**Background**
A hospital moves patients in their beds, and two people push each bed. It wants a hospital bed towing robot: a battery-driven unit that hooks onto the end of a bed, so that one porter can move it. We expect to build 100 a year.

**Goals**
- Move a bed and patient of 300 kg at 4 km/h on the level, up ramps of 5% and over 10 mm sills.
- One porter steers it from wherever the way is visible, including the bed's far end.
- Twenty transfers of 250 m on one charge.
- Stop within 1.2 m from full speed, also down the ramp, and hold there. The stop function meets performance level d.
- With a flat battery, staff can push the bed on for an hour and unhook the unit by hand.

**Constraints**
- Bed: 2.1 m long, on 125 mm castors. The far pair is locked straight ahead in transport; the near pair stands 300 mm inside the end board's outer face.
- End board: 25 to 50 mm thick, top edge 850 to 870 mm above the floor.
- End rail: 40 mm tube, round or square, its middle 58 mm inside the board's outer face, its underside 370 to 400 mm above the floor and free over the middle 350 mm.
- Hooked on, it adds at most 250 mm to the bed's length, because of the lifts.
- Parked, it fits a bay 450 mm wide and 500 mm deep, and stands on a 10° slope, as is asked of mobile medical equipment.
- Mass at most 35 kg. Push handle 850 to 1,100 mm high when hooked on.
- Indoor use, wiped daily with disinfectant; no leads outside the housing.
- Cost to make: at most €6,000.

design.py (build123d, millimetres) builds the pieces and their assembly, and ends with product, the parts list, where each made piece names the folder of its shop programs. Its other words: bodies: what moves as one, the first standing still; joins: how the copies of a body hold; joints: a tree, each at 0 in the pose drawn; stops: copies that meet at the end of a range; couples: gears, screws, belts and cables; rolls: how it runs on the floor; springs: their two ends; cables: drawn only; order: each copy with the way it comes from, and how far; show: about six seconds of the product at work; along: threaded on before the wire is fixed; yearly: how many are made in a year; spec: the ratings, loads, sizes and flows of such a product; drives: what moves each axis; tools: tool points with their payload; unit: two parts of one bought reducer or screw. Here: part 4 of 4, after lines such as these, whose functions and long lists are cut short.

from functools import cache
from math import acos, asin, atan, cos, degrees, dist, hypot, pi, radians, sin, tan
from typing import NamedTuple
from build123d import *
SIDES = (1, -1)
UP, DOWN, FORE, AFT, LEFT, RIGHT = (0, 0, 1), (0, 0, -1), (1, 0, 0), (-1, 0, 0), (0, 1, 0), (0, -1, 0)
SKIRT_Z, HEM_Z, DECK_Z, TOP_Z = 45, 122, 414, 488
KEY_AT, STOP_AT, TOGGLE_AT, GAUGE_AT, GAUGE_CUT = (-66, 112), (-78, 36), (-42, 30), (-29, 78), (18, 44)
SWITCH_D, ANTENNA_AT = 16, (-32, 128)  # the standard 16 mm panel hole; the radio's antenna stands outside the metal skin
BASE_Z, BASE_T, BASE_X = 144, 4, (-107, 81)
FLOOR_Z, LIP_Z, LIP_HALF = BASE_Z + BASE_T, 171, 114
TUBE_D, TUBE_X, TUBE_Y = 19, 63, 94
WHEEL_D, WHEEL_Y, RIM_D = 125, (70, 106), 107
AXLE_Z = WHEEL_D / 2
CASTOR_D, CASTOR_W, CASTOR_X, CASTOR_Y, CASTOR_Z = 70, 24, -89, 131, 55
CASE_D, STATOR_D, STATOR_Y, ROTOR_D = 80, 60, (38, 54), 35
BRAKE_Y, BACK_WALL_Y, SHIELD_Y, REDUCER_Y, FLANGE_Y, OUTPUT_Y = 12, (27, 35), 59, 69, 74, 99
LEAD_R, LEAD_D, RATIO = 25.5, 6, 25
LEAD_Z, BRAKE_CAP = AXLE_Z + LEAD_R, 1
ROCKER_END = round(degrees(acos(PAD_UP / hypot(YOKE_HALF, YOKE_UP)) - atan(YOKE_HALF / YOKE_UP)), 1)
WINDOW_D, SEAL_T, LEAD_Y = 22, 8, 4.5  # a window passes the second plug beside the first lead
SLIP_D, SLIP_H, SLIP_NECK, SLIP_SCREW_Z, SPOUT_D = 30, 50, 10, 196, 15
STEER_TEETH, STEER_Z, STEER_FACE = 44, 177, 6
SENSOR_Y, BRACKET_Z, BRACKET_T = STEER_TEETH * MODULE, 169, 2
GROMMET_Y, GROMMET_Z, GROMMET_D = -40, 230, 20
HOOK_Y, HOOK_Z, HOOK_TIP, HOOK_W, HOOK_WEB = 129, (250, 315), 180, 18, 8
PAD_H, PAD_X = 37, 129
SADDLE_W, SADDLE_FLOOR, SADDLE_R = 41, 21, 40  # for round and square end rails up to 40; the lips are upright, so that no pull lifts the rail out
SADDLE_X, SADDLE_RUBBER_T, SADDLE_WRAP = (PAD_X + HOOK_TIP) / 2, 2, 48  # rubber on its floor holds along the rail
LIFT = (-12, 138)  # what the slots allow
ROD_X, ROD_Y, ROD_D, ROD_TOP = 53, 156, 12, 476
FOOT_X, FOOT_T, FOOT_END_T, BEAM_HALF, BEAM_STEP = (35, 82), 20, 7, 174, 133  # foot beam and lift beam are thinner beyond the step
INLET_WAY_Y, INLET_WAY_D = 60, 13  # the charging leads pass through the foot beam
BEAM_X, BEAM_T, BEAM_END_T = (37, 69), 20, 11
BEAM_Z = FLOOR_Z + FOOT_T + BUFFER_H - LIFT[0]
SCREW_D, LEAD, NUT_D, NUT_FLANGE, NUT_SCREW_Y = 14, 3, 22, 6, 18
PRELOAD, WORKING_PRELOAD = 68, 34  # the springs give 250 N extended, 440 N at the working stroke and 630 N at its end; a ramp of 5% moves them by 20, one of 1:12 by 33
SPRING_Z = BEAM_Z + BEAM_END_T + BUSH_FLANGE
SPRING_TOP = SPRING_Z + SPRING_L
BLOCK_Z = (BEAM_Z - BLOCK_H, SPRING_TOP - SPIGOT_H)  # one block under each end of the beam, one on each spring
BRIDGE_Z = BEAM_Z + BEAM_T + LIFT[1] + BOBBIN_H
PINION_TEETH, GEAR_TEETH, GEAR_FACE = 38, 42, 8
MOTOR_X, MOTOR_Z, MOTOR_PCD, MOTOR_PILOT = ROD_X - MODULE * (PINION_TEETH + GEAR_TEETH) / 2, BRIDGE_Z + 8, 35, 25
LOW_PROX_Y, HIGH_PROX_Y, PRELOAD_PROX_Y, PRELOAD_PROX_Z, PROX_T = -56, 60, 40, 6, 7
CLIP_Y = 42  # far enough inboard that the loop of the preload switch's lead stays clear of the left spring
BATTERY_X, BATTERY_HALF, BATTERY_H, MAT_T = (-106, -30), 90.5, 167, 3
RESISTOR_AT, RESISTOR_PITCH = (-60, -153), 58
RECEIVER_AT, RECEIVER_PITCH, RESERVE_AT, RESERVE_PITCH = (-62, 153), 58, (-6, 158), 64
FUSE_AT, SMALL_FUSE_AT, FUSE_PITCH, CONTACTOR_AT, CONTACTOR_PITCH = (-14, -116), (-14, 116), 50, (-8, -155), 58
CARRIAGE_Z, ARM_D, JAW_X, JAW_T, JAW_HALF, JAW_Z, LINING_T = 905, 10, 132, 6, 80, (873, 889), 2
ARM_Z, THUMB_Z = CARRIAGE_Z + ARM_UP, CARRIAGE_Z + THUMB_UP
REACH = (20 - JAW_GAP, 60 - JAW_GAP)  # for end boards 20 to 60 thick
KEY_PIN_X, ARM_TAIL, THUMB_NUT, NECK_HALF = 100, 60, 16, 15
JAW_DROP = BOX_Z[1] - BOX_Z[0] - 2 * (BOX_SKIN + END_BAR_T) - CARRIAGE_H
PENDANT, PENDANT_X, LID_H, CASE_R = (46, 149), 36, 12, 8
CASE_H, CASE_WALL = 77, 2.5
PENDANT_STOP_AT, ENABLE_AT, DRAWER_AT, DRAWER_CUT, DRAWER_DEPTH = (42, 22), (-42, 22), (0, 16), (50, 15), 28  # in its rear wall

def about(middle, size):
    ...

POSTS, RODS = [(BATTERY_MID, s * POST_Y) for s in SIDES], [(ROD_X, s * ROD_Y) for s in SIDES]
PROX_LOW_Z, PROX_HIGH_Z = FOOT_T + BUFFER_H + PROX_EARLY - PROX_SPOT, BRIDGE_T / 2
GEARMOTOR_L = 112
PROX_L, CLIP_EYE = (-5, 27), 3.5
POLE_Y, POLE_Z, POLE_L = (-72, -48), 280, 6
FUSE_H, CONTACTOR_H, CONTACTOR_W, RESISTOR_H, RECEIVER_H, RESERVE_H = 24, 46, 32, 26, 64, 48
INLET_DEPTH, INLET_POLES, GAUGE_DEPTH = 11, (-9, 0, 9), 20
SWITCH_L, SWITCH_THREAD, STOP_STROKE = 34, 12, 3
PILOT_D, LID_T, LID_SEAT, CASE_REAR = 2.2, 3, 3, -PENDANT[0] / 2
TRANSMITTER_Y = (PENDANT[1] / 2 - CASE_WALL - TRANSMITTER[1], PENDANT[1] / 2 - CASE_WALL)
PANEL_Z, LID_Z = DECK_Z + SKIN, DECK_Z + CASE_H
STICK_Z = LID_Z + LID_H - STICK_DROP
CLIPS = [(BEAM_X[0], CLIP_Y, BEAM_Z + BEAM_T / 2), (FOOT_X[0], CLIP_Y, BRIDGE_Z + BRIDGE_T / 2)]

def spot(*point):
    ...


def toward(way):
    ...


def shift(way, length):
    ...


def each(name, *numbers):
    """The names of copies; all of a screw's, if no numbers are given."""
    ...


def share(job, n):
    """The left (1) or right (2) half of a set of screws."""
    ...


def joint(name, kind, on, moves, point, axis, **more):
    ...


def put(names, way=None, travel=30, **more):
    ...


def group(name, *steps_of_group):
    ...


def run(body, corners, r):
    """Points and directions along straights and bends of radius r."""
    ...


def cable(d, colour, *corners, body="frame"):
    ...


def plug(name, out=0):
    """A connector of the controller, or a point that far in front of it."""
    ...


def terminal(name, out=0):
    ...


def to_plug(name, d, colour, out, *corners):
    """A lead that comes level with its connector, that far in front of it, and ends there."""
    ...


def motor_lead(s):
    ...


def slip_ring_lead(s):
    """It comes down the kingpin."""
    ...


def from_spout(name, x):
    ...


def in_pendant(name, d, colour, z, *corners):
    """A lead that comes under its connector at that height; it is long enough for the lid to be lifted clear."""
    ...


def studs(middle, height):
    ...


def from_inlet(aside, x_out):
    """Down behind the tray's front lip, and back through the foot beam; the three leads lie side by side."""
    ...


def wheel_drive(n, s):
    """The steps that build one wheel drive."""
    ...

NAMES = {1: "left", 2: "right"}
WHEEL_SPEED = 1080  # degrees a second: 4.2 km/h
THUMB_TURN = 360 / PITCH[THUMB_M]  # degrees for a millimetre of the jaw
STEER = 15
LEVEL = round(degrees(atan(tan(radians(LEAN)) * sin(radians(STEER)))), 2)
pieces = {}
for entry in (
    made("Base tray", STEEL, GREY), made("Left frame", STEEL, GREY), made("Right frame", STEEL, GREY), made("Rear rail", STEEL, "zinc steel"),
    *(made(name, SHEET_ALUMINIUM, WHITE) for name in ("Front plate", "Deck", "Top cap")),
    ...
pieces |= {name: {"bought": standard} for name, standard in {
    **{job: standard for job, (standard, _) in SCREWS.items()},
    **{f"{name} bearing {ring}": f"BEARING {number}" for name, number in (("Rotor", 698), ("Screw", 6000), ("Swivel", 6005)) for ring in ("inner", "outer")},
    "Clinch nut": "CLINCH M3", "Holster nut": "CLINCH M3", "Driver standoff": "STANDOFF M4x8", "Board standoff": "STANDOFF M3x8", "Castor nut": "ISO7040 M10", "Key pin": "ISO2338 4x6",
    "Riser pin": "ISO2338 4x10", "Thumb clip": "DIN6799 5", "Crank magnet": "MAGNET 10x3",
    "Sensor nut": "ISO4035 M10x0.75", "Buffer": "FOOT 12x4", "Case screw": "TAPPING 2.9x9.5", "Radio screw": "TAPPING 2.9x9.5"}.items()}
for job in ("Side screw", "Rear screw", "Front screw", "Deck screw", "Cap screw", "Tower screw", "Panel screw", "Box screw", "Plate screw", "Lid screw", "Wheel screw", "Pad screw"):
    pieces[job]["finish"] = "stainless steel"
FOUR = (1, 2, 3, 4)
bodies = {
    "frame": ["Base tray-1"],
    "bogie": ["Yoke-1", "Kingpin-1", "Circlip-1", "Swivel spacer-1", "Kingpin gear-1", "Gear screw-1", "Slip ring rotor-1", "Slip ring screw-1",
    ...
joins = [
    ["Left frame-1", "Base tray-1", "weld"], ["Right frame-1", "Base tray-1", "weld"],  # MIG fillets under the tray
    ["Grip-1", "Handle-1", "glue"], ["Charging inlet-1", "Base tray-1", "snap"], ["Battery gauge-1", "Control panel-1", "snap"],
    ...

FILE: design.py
joints = [
    # The wheels steer the bogie by their difference in speed, once the unit is tipped upright and docked.
    joint("swivel", "hinge", "frame", "bogie", (0, 0, BASE_Z), UP),
    joint("rocker", "hinge", "bogie", "axle", (0, 0, AXLE_Z), FORE, range=[-ROCKER_END, ROCKER_END], holds_by="load"),
    joint("steering sensor", "hinge", "frame", "steering sensor", (0, SENSOR_Y, BRACKET_Z), UP),
    *(hinge for side, s in zip(NAMES.values(), SIDES) for hinge in (
        joint(f"{side} wheel", "hinge", "axle", f"{side} wheel", (0, s * sum(WHEEL_Y) / 2, AXLE_Z), LEFT),
        joint(f"{side} rotor", "hinge", "axle", f"{side} rotor", (0, s * sum(STATOR_Y) / 2, AXLE_Z), LEFT),
        joint(f"{side} castor", "hinge", "frame", f"{side} castor", (CASTOR_X, s * CASTOR_Y, CASTOR_Z), LEFT))),
    joint("lift", "slide", "frame", "lift beam", (ROD_X, 0, BEAM_Z), UP, range=list(LIFT)),
    joint("lead screw", "hinge", "frame", "lead screw", (ROD_X, 0, BRIDGE_Z), UP),
    joint("lift motor", "hinge", "frame", "lift motor", (MOTOR_X, 0, MOTOR_Z), UP),
    joint("preload", "slide", "lift beam", "hooks", (ROD_X, 0, BLOCK_Z[1]), UP, range=[-PRELOAD, 0], after={"lift": PRELOAD}, holds_by="load"),
    joint("jaw height", "slide", "frame", "jaw carriage", (TUBE_X, 0, CARRIAGE_Z), UP, range=[-JAW_DROP, 0], holds_by=["Friction plug-1", "Clamp rod-1"]),
    joint("jaw reach", "slide", "jaw carriage", "jaw", (KEY_PIN_X, 0, ARM_Z), FORE, range=list(REACH)),
    joint("jaw screw", "hinge", "jaw", "thumb screw", (JAW_X, 0, THUMB_Z), FORE, range=[end * THUMB_TURN for end in REACH]),
    joint("key", "hinge", "frame", "key", (*KEY_AT, PANEL_Z), UP, range=[-90, 90], holds_by=["Key-1", "Key switch-1"]),  # run, off, push by hand
    joint("stop button", "slide", "frame", "stop button", (*STOP_AT, PANEL_Z), UP, range=[-STOP_STROKE, 0], holds_by=["Stop button-1", "Stop switch-1"]),
    joint("hook knob", "hinge", "frame", "hook knob", (*TOGGLE_AT, PANEL_Z), UP, range=[-45, 45], holds_by=["Hook knob-1", "Hook switch-1"]),  # it springs back to the middle
    joint("pendant", "slide", "frame", "pendant", (PENDANT_X, 0, DECK_Z), (-0.1, 0, 1), range=[0, 90], loose=True),  # it is lifted out toward the operator, past the board clamp
    *(joint(name, "slide", "pendant", name, (PENDANT_X + CASE_REAR, y, DECK_Z + z), AFT, range=[-STOP_STROKE, 0], holds_by=pair) for name, (y, z), pair in (
        ("pendant stop", PENDANT_STOP_AT, ["Stop button-2", "Stop switch-2"]), ("enable button", ENABLE_AT, ["Enable button-1", "Enable switch-1"]))),
    joint("stick", "ball", "pendant", "stick", (PENDANT_X, 0, STICK_Z), UP, range=[-15, 15], holds_by=["Joystick knob-1", "Joystick-1"]),  # two sprung gimbal axes, no twist
]

order = [
    put("Base tray-1"), put("Left frame-1", LEFT), put("Right frame-1", RIGHT),  # welded, then coated
    put(each("Board standoff", *FOUR), LEFT), put(each("Driver standoff", *FOUR), RIGHT),
    put(["Fuse holder-1", "Small fuse holder-1"], UP), put("Contactor-1", UP), put("Braking resistor-1", UP), put("Safety receiver-1", UP),
    put("Reserve battery-1", path=[shift(UP, 35), shift(RIGHT, 20), shift(UP, 280)]), put(each("Mount screw")[4:], UP, 280),
    put("Wheel driver-1", LEFT), put(each("Driver screw"), path=[shift(LEFT, 45), shift(UP, 280)]),
    put("Controller board-1", RIGHT), put(each("Board screw"), path=[shift(RIGHT, 30), shift(UP, 280)]),
    group("foot", put("Foot beam-1"), put(each("Buffer", 1, 2), UP), put("Proximity switch-1", AFT), put("Sensor screw-1", AFT)),
    put("@foot", UP), put(each("Base screw", *FOUR), DOWN),
    put(each("Guide rod", 1, 2), UP), put(each("Base screw", 5, 6), DOWN),
    group("swivel", put("Swivel housing-1"), put(["Swivel bearing inner-1", "Swivel bearing outer-1"], DOWN), put("Swivel spacer-1", UP, 45),
          put(["Swivel bearing inner-2", "Swivel bearing outer-2"], UP)),
    group("bogie", put("Yoke-1"), put("Rocker bush-1", AFT, 15), put("Rocker bush-2", FORE, 15), put("Kingpin-1", UP), put(each("Kingpin screw"), DOWN, 60),
          put(each("Connector clip", *FOUR), UP, 15), put(each("Clip screw"), UP),
          put("Axle housing-1", DOWN, 60), put("Rocker pin-1", FORE), put("Rocker pin-2", AFT),
          put("@swivel", UP, 80), put("Circlip-1", UP), put("Kingpin gear-1", UP), put("Gear screw-1", RIGHT, 12)),
    put("@bogie", DOWN, 60), put(each("Swivel screw"), UP),
    put(["Slip ring-1", "Slip ring rotor-1"], UP), put("Slip ring screw-1", FORE, 8),
    group("cable bracket", put("Cable bracket-1"), put("Grommet-1", RIGHT)), put("@cable bracket", RIGHT, 15), put(each("Mount screw", 3, 4), UP, 100),
    *wheel_drive(1, 1), *wheel_drive(2, -1), put("Lead seal-1", FORE), put("Lead seal-2", AFT),
    *(put([f"Drive plug-{n}", f"Drive socket-{n}"], path=[shift((0, s, 0), 15), shift(FORE, 150)]) for n, s in zip(NAMES, SIDES)),
    group("steering sensor", put("Sensor bracket-1"), put(["Angle sensor-1", "Angle sensor shaft-1"], DOWN, 30), put("Sensor nut-1", UP),
          put("Sensor gear-1", UP), put("Gear screw-2", Vector(FORE).rotate(Axis.Z, 180 / STEER_TEETH), 12)),
    put("@steering sensor", UP, 50), put(each("Mount screw", 1, 2), UP),
    *(group(f"riser {n}", put(f"Castor riser-{n}"), put(each("Riser pin", 2 * n - 1, 2 * n), UP)) for n in NAMES), put("@riser 1", DOWN), put("@riser 2", DOWN),
    put(["Castor fork-1", "Castor wheel-1"], DOWN, 50), put(["Castor fork-2", "Castor wheel-2"], DOWN, 50),
    put(each("Castor nut", 1, 2), UP),
    *(group(f"block {n}", put(f"Bush block-{n}"), put(f"Plain bush-{n}", UP)) for n in FOUR), put("@block 1", UP, 320), put("@block 2", UP, 320),
    group("lift", put("Lift beam-1"), put(each("Guide bush", 1, 2), UP), put(["Lead nut-1", "Lead screw-1"], UP, 60), put(each("Nut screw"), UP),
          put(["Thrust bearing inner-1", "Thrust bearing outer-1"], DOWN), put(["Screw bearing inner-1", "Screw bearing outer-1"], UP, 60),
          put("Proximity switch-3", FORE), put("Sensor screw-3", FORE), put("Cable clip-1", AFT)),
    put("@lift", UP, 310), put(each("Preload spring", 1, 2), UP, 290),
    put("@block 3", UP, 200), put("@block 4", UP, 200),
    group("hooks", put("Crossbar-1"), put(each("Hook", 1, 2), FORE), put(each("Hook bolt"), AFT), put(each("Hook pad", 1, 2), UP), put(each("Pad screw"), UP, 45),
          put(each("Saddle lining", 1, 2), UP), put(each("Shutter", 1, 2), FORE), put(each("Shutter screw"), FORE)),
    group("bridge", put("Bridge-1"), put(each("Bobbin", 1, 2), DOWN), put(["Lift motor-1", "Lift motor shaft-1"], DOWN, 40), put(each("Motor screw"), UP),
          put("Lift pinion-1", UP), put("Gear screw-3", FORE, 12), put("Cable clip-2", AFT), put("Proximity switch-2", FORE), put("Sensor screw-2", FORE),
          put(each("Bridge hanger", 1, 2) + each("Deck post", 1, 2), UP), put(each("Bridge screw", 1, 2) + each("Post screw"), DOWN)),
    put("Screw wave washer-1", UP, 50), put("@bridge", UP, 150), put("Lift gear-1", UP, 40), put("Gear screw-4", Vector(FORE).rotate(Axis.Z, 180 / GEAR_TEETH), 12),
    put("Top beam-1", UP), put(each("Rod screw") + each("Bridge screw", 3, 4), UP), put("Top cap-1", UP), put(each("Cap screw") + each("Beam screw"), UP),
    group("handle", put("Handle-1"), put("Grip-1", along="Handle-1")),
    put("@handle", UP, 350), put(each("Handle screw"), AFT, 50), put(each("Tube screw"), FORE), put("Charging inlet-1", FORE),
    put("@hooks", FORE, 40), put(each("Block screw"), FORE),
    put("Battery mat-1", UP), put(each("Battery post", 1, 2), UP), put(each("Base screw", 7, 8), DOWN), put("Battery-1", UP, 180),
    group("battery clamp", put("Battery clamp-1"), put("Battery cushion-1", DOWN)), put("@battery clamp", UP), put(each("Battery screw"), UP),
    group("panel", put("Control panel-1"), put("Battery gauge-1", UP), put(["Key switch-1", "Key-1"], UP, 40), put(["Stop switch-1", "Stop button-1"], UP, 40),
          put(["Hook switch-1", "Hook knob-1"], UP, 40), put("Antenna-1", UP), put(each("Panel nut", *FOUR), DOWN, 40)),
    group("deck", put("Deck-1"), put(each("Clinch nut", *FOUR), DOWN), put("Rear rail-1", DOWN), put(each("Deck screw", 5, 6, 7), UP)),
    put("@deck", AFT, 130), put(each("Deck screw", *FOUR), UP),
    group("holster", put("Holster-1"), put(each("Holster nut", *FOUR) + each("Crank magnet", 1, 2), FORE), put("Holster pad-1", RIGHT), put("Holster pad-2", LEFT)),
    put("@holster", AFT, 60), put(each("Deck screw", 8, 9), UP, 80),
    put("@panel", UP, 40), put(each("Panel screw"), UP),
    put("Body cover-1", AFT, 220), put("Left tower cover-1", UP, 80), put("Right tower cover-1", UP, 80),
    put(share("Side screw", 1) + ["Tower screw-1"], LEFT), put(share("Side screw", 2) + ["Tower screw-2"], RIGHT),
    put(each("Rear screw") + each("Tower screw", 5, 6, 7, 8), AFT, 15),
    put("Front plate-1", FORE, 95), put(each("Front screw") + each("Tower screw", 3, 4), FORE),
    group("clamp", put("Jaw carriage-1"), put(each("Jaw bush", 1, 2), DOWN), put(each("Jaw bush", 3, 4), UP), put("Cheek lining-1", FORE),
          put(each("Clamp rod", 1, 2), UP, 140), put("Friction plug-1", LEFT), put("Plug screw-1", LEFT),
          put("End bar-1", DOWN), put("End bar-2", UP), put("Clamp plate-1", FORE), put(each("End bar screw"), FORE),
          put(each("Side bar", 1, 2), AFT), put(each("Plate screw"), FORE), put(each("Board pad", 1, 2) + each("Top strip", 1, 2), FORE),
          put("Jaw arm-1", FORE, 60), put("Key pin-1", UP, 15),
          group("jaw", put("Jaw-1"), put("Jaw lining-1", AFT)), put("@jaw", FORE), put("Jaw screw-1", FORE),
          put("Thumb screw-1", FORE, 80), put("Thumb clip-1", LEFT, 15), put("Clamp cover-1", AFT, 55), put(each("Lid screw", 1, 2), DOWN), put(each("Lid screw", 3, 4), UP)),
    put("@clamp", FORE, 50), put(share("Box screw", 1), LEFT, 35), put(share("Box screw", 2), RIGHT, 35),
    group("pendant lid", put("Pendant lid-1"), put(["Joystick-1", "Joystick knob-1"], DOWN, 60), put(each("Stick screw"), UP), put("Pendant board-1", DOWN), put(each("Radio screw", *FOUR), DOWN)),
    group("pendant", put("Pendant case-1"), put("Safety transmitter-1", path=[shift(RIGHT, 10), shift(UP, CASE_H)]),
          put(["Stop switch-2", "Stop button-2"], AFT, 40), put(["Enable switch-1", "Enable button-1"], AFT, 40),
          put(each("Panel nut", 5, 6), path=[shift(FORE, SWITCH_L), shift(UP, CASE_H)]), put("Cell drawer-1", AFT, 35), put("@pendant lid", UP), put(each("Case screw", *FOUR), UP)),
    put("Release crank-1", UP, 70), put("@pendant", UP, 90),
]

PLUS, MINUS = ((BATTERY_X[1] + POLE_L, y, POLE_Z) for y in POLE_Y)
(FUSE_IN, FUSE_OUT), (SMALL_IN, SMALL_OUT) = studs(FUSE_AT, FUSE_H), studs(SMALL_FUSE_AT, FUSE_H)
CONTACT_OUT, CONTACT_IN = studs(CONTACTOR_AT, CONTACTOR_H)
RESISTOR_STUDS = [(RESISTOR_AT[0], y, FLOOR_Z + RESISTOR_H) for y in about(RESISTOR_AT[1], 24)]
BUTTON_END = CASE_REAR + SWITCH_L
RECEIVER_PLUG, RECEIVER_AERIAL = ((RECEIVER_AT[0], y, FLOOR_Z + RECEIVER_H) for y in about(RECEIVER_AT[1], 24))
RESERVE_PLUG, SWITCH_END = studs(RESERVE_AT, RESERVE_H)[0], PANEL_Z - SWITCH_L
BEAM_EYE, BRIDGE_EYE = ((x - CLIP_EYE, y, z) for x, y, z in CLIPS)
PROX_TAIL, HIGH_TAIL = ((BEAM_X[1] + PROX_T / 2, y + 6, z) for y, z in ((PRELOAD_PROX_Y, BEAM_Z + PRELOAD_PROX_Z), (HIGH_PROX_Y, BRIDGE_Z + PROX_HIGH_Z)))

# Supply rails
#   25.6 V, 25 A: battery > fuse > contactor > wheel driver (2.5 mm2), which draws 24 A at most and gives 2 x 16 A at peak torque. Its chopper and resistor take what the battery can't
#   25.6 V, 5 A: fuse > small fuse > controller and charging inlet (0.75 mm2, JST VH plugs of 10 A); the controller has its own 4 A fuse before the key switch
#   25.6 V, 3.2 A behind the deck's stop switch: the lift bridge and the safety receiver's relays
#   25.6 V, 0.8 A behind these relays: contactor coil, both brakes and the wheel driver's safe-torque-off input. Key, either stop and the enabling switch
#     thus cut the drives and close the brakes whatever the controller's processor does, even while a rolling bed feeds the driver
#   27 V, 0.5 A: reserve battery > the key's third position > the deck stop's second contact > both brakes, which then open for up to two hours; the drives stay dead
#   5 V, 1 A: the controller's converter, for the angle sensor and a 3.3 V regulator that feeds logic and radio
#   3 V: the pendant's two AAA cells > its stop switch > its board; the enabling switch feeds the joystick. Second contacts of both feed the safety transmitter
# Loads and inputs; no two plugs of a board are alike
#   wheel motors (3 cores of 1 mm2) with their Hall sensors (5 cores): wheel driver; brakes (2 cores, 0.25 A): a transistor each on the controller.
#     Each drive has one hybrid lead with a 10-pole connector, and 3 heavy and 7 light rings of the slip ring
#   lift motor (1.6 A, limited to 2.4 A): the controller's bridge; contactor coil: its transistor; wheel driver: its serial link, with a TVS array at the plug
#   angle sensor, three proximity switches, hook switch, gauge, antenna and the inlet's inhibit pin: a plug each on the controller
#   safety receiver and reserve battery: a plug each on the controller; the receiver has the antenna's second lead
#   joystick: the pendant's board, by radio; pendant stop and enabling switch: the safety link, whose relays open after 0.1 s without its signal
# Until the preload switch has reported a bed, the wheels are held to 0.5 km/h: a dead stop then frees 0.3 J, and tipping takes 0.8 J
# By the angle sensor, the controller holds the sideways share of the pull to 120 N, under the 130 N that unload a saddle, and that of the speed to 0.5 km/h.
# It sets the bogie straight before it lowers the hooks, and the brakes keep it so while the unit is parked
# A lead of several cores is drawn as one cable
cables = [
    cable(4, "red", (PLUS[0] + 2, *PLUS[1:]), (*FUSE_IN[:2], POLE_Z), FUSE_IN),
    cable(4, "red", FUSE_OUT, (*FUSE_OUT[:2], 210), (*CONTACT_IN[:2], 210), CONTACT_IN),
    cable(4, "red", CONTACT_OUT, (*CONTACT_OUT[:2], 208), (terminal("plus")[0], -128, 208), (terminal("plus")[0], -128, terminal("plus")[2]), terminal("plus")),
    cable(4, "black", MINUS, (terminal("minus")[0] + 6, *MINUS[1:]), (terminal("minus")[0] + 6, -92, POLE_Z), terminal("minus", 30), terminal("minus")),
    cable(4, "red", FUSE_OUT, (*FUSE_OUT[:2], 196), (-24, -85, 198), (*SMALL_IN[:2], 198), SMALL_IN),
    *(cable(3, "white", terminal(f"resistor {n}"), terminal(f"resistor {n}", 8 + 8 * n), (*stud[:2], z), stud) for n, stud, z in zip(NAMES, RESISTOR_STUDS, (262, 250))),
    *(lead(s) for s in SIDES for lead in (motor_lead, slip_ring_lead)),
    *(cable(2.5, "grey", (0, s * BRAKE_Y, AXLE_Z + 13), (0, s * 3, AXLE_Z + 13), (14, s * 3, LEAD_Z - 3), (24, s * LEAD_Y, LEAD_Z), body="axle") for s in SIDES),  # into the motor lead's sleeve
    from_spout("motor 1", -3.5), from_spout("motor 2", 3.5),
    to_plug("brakes", 2.5, "grey", 34, (0, SLIP_D / 2, GROMMET_Z + 6), (0, 70, GROMMET_Z + 6)),
    to_plug("supply", 2.5, "red", 24, SMALL_OUT, (*SMALL_OUT[:2], 200)),
    to_plug("supply", 2.5, "black", 36, MINUS, (-14, *MINUS[1:]), (-24, -20, 222), (-24, 100, 222)),
    to_plug("coil", 3, "grey", 30, (CONTACTOR_AT[0] - 6, CONTACTOR_AT[1] + CONTACTOR_W / 2, 180), (CONTACTOR_AT[0] - 6, -85, 180), (-19, -70, 210), (-17, 100, 210)),
    to_plug("driver", 4, "grey", 30, terminal("link"), terminal("link", 40), (-19, -80, 313), (-19, 90, 313)),
    to_plug("key", 3, "grey", 50, (*KEY_AT, SWITCH_END), (*KEY_AT, 345), (-50, 130, 330)),
    to_plug("stop", 3, "yellow", 42, (*STOP_AT, SWITCH_END), (*STOP_AT, 350), (-45, 140, 340)),
    to_plug("toggle", 3, "grey", 34, (*TOGGLE_AT, SWITCH_END), (*TOGGLE_AT, 358), (-38, 150, 352)),
    to_plug("gauge", 3, "grey", 24, (*GAUGE_AT, PANEL_Z - GAUGE_DEPTH), (*GAUGE_AT, 368), (-33, 162, 364)),
    to_plug("lift", 4, "black", 30, (MOTOR_X, 20, MOTOR_Z - GEARMOTOR_L + 10), (MOTOR_X, 60, MOTOR_Z - GEARMOTOR_L + 10), (12, 110, 305)),
    to_plug("antenna", 1.5, "black", 24, (*ANTENNA_AT, PANEL_Z - SWITCH_THREAD), (*ANTENNA_AT, 380), (-10, 140, 365)),
    cable(1.5, "black", (ANTENNA_AT[0] - 4, ANTENNA_AT[1], PANEL_Z - SWITCH_THREAD), (ANTENNA_AT[0] - 4, ANTENNA_AT[1], 385), (*RECEIVER_AERIAL[:2], 360), RECEIVER_AERIAL),
    to_plug("receiver", 4, "yellow", 48, RECEIVER_PLUG, (*RECEIVER_PLUG[:2], plug("receiver")[2])),
    to_plug("reserve", 3, "red", 19, RESERVE_PLUG, (*RESERVE_PLUG[:2], 210)),
    to_plug("steering", 3, "grey", 30, (11, SENSOR_Y, 159), (23, SENSOR_Y, 159), (20, 54, 180), (17, 120, 215)),
    to_plug("low", 2.5, "grey", 30, (FOOT_X[0] - PROX_T / 2, LOW_PROX_Y + 6, FLOOR_Z + 10), (FOOT_X[0] - PROX_T / 2, -38, FLOOR_Z + 10), (20, -38, 204), (20, 95, 204)),
    to_plug("high", 2.5, "grey", 26, HIGH_TAIL, (HIGH_TAIL[0], 76, HIGH_TAIL[2]), (HIGH_TAIL[0], 76, 381), (27, 76, 381), (27, 130, 345)),
    {"d": 2.5, "finish": "grey rubber", "through": [  # it bows outward in a loop 215 long between its two clips
        *run("lift beam", [PROX_TAIL, (PROX_TAIL[0], 55, PROX_TAIL[2]), (PROX_TAIL[0], 55, 209), (BEAM_EYE[0], CLIP_Y - 16, 211),
                           (BEAM_EYE[0], CLIP_Y - 16, BEAM_EYE[2]), (BEAM_EYE[0], CLIP_Y + 8, BEAM_EYE[2])], 8),
        *run("frame", [(BRIDGE_EYE[0], CLIP_Y + 8, BRIDGE_EYE[2]), (BRIDGE_EYE[0], CLIP_Y - 12, BRIDGE_EYE[2]), (8, CLIP_Y - 12, BRIDGE_EYE[2]),
                       (4, 124, 325), plug("preload", 36), plug("preload")], 8)]},
    to_plug("inhibit", 3, "grey", 29, *from_inlet(0, 23), (23, 110, 195)),
    cable(2.5, "red", *from_inlet(3.5, 26), (26, 100, 170), (SMALL_OUT[0] + 16, SMALL_OUT[1], 190), (*SMALL_OUT[:2], 190), SMALL_OUT),
    cable(2.5, "black", *from_inlet(-3.5, 26), (26, INLET_WAY_Y - 3.5, 198), (26, -50, 198), (26, MINUS[1], 262), (0, *MINUS[1:]), MINUS),
    in_pendant("joystick", 3, "grey", 35, (0, -18, 68), (0, -66, 68), (0, -66, 35)),
    in_pendant("stop", 2, "yellow", 35, (BUTTON_END, *PENDANT_STOP_AT), (18, *PENDANT_STOP_AT), (18, PENDANT_STOP_AT[0], 7), (18, -26, 7), (18, -26, 31)),
    in_pendant("enable", 2, "grey", 39, (BUTTON_END, *ENABLE_AT), (18, *ENABLE_AT), (18, ENABLE_AT[0], 40), (18, 8, 40), (4, 8, 39)),
    in_pendant("cells", 2, "red", 29, (CASE_REAR + DRAWER_DEPTH, *DRAWER_AT), (13, *DRAWER_AT), (13, 28, DRAWER_AT[1]), (13, 28, 30), (-10, 28, 30)),

    in_pendant("transmitter", 2, "yellow", 40, (-6, TRANSMITTER_Y[0], 40), (-6, 10, 43)),
]

product = {
    "name": "Hospital bed towing robot",
    "yearly": 100,
    "pieces": pieces,
    "bodies": bodies,
    "joins": joins,
    "joints": joints,
    "stops": [*({"joint": "rocker", "at": s * ROCKER_END, "between": ["Axle housing-1", "Yoke-1"]} for s in SIDES),
              {"joint": "lift", "at": LIFT[0], "between": ["Lift beam-1", "Buffer-1"]}, {"joint": "lift", "at": LIFT[1], "between": ["Lift beam-1", "Bobbin-1"]},
              {"joint": "preload", "at": 0, "between": ["Bush block-1", "Lift beam-1"]}, {"joint": "preload", "at": -PRELOAD, "between": ["Bush block-3", "Guide bush-1"]},
              {"joint": "jaw height", "at": 0, "between": ["Jaw carriage-1", "End bar-2"]}, {"joint": "jaw height", "at": -JAW_DROP, "between": ["Jaw carriage-1", "End bar-1"]},
              *({"joint": "jaw reach", "at": end, "between": ["Jaw arm-1", "Key pin-1"]} for end in REACH)],
    "couples": [*({"follows": f"{side} rotor", "drive": f"{side} wheel", "ratio": RATIO, "between": [f"Reducer input-{n}", f"Reducer output-{n}"], "unit": True} for n, side in NAMES.items()),
                {"follows": "steering sensor", "drive": "swivel", "ratio": -1, "between": ["Sensor gear-1", "Kingpin gear-1"]},
                {"follows": "jaw reach", "drive": "jaw screw", "ratio": 1 / THUMB_TURN, "between": ["Jaw carriage-1", "Thumb screw-1"]},
                {"follows": "lead screw", "drive": "lift", "ratio": -360 / LEAD, "between": ["Lead screw-1", "Lead nut-1"], "unit": True},
                {"follows": "lift motor", "drive": "lead screw", "ratio": -GEAR_TEETH / PINION_TEETH, "between": ["Lift pinion-1", "Lift gear-1"]}],
    "drives": [*({"joint": f"{side} wheel", "by": [f"Stator-{n}", f"Rotor-{n}"], "rated": 8, "peak": 16, "speed": WHEEL_SPEED, "brake": True} for n, side in NAMES.items()),
               {"joint": "lift", "by": ["Lift motor-1", "Lift motor shaft-1"], "rated": 600, "peak": 950, "speed": 12}],
    "tools": [{"on": "Crossbar-1", "at": spot(SADDLE_X, 0, HOOK_Z[1] + SADDLE_FLOOR), "payload_kg": 40}],  # the share of the bed's weight that the hooks borrow; only docked, where saddles and jaw take its moment
    "rolls": {"along": [1, 0, 0], "wheels": [*([f"{side} wheel", f"Tyre-{n}"] for n, side in NAMES.items()), *([f"{side} castor", f"Castor wheel-{n}"] for n, side in NAMES.items())]},
    "springs": [{"copy": f"Preload spring-{n}", "from": ["lift beam", spot(*p, SPRING_Z)], "to": ["hooks", spot(*p, SPRING_TOP)]} for n, p in enumerate(RODS, 1)],
    "cables": cables,
    "order": order,
    "show": [{"move": {"roll": 160, "stick.tilt": 12, "enable button": -STOP_STROKE / 2}, "seconds": 1.2},
             {"move": {"lift": 95, "jaw screw": 8 * THUMB_TURN, "stick.tilt": 0}, "seconds": 1.4},
             {"move": {"lift": 95 + WORKING_PRELOAD, "preload": -WORKING_PRELOAD}, "seconds": 0.6},
             {"move": {"jaw height": -50}, "seconds": 0.6},
             {"move": {"jaw screw": -4 * THUMB_TURN}, "seconds": 0.7},
             {"move": {"roll": 70, "swivel": STEER, "rocker": LEVEL, "stick.tilt": -12, "stick.lean": 8}, "seconds": 0.7},
             {"move": {"roll": -20, "swivel": -STEER, "rocker": -LEVEL, "stick.lean": -8}, "seconds": 0.7},
             {"move": {"roll": -110, "swivel": 0, "rocker": 0, "stick.tilt": 0, "stick.lean": 0, "enable button": 0}, "seconds": 0.7}],
    # Rated for a bed and patient of 300 kg, on the level, on ramps of 5% and over sills of 10 mm. The wheels pull 256 N for good and 512 N briefly:
    # the ramp asks 230 N, and a start at the sill 29 of their 32 N m. The brakes' 400 N stop the bed in 0.5 m, and hold it on 1:12 too (270 N)
    # Loads: the springs at their end; the sill at full speed on saddles, jaw and cheek; the sideways pull
    "spec": {"grams": 30000,
             "volts": 25.6, "watts": 400,
             "loads": [*({"on": f"Hook pad-{n}", "newtons": 350, "way": toward(DOWN)} for n in NAMES),
                       *({"on": f"Hook pad-{n}", "newtons": 800, "way": toward(FORE), "at": spot(SADDLE_X + SADDLE_W / 2, s * HOOK_Y, HOOK_Z[1] + PAD_H - 3)} for n, s in zip(NAMES, SIDES)),
                       {"on": "Jaw-1", "newtons": 500, "way": toward(FORE)},
                       *({"on": copy, "newtons": 850, "way": toward(AFT)} for copy in ("Clamp plate-1", "Jaw carriage-1")),
                       {"on": "Hook pad-1", "newtons": 200, "way": toward(LEFT)}]},
}
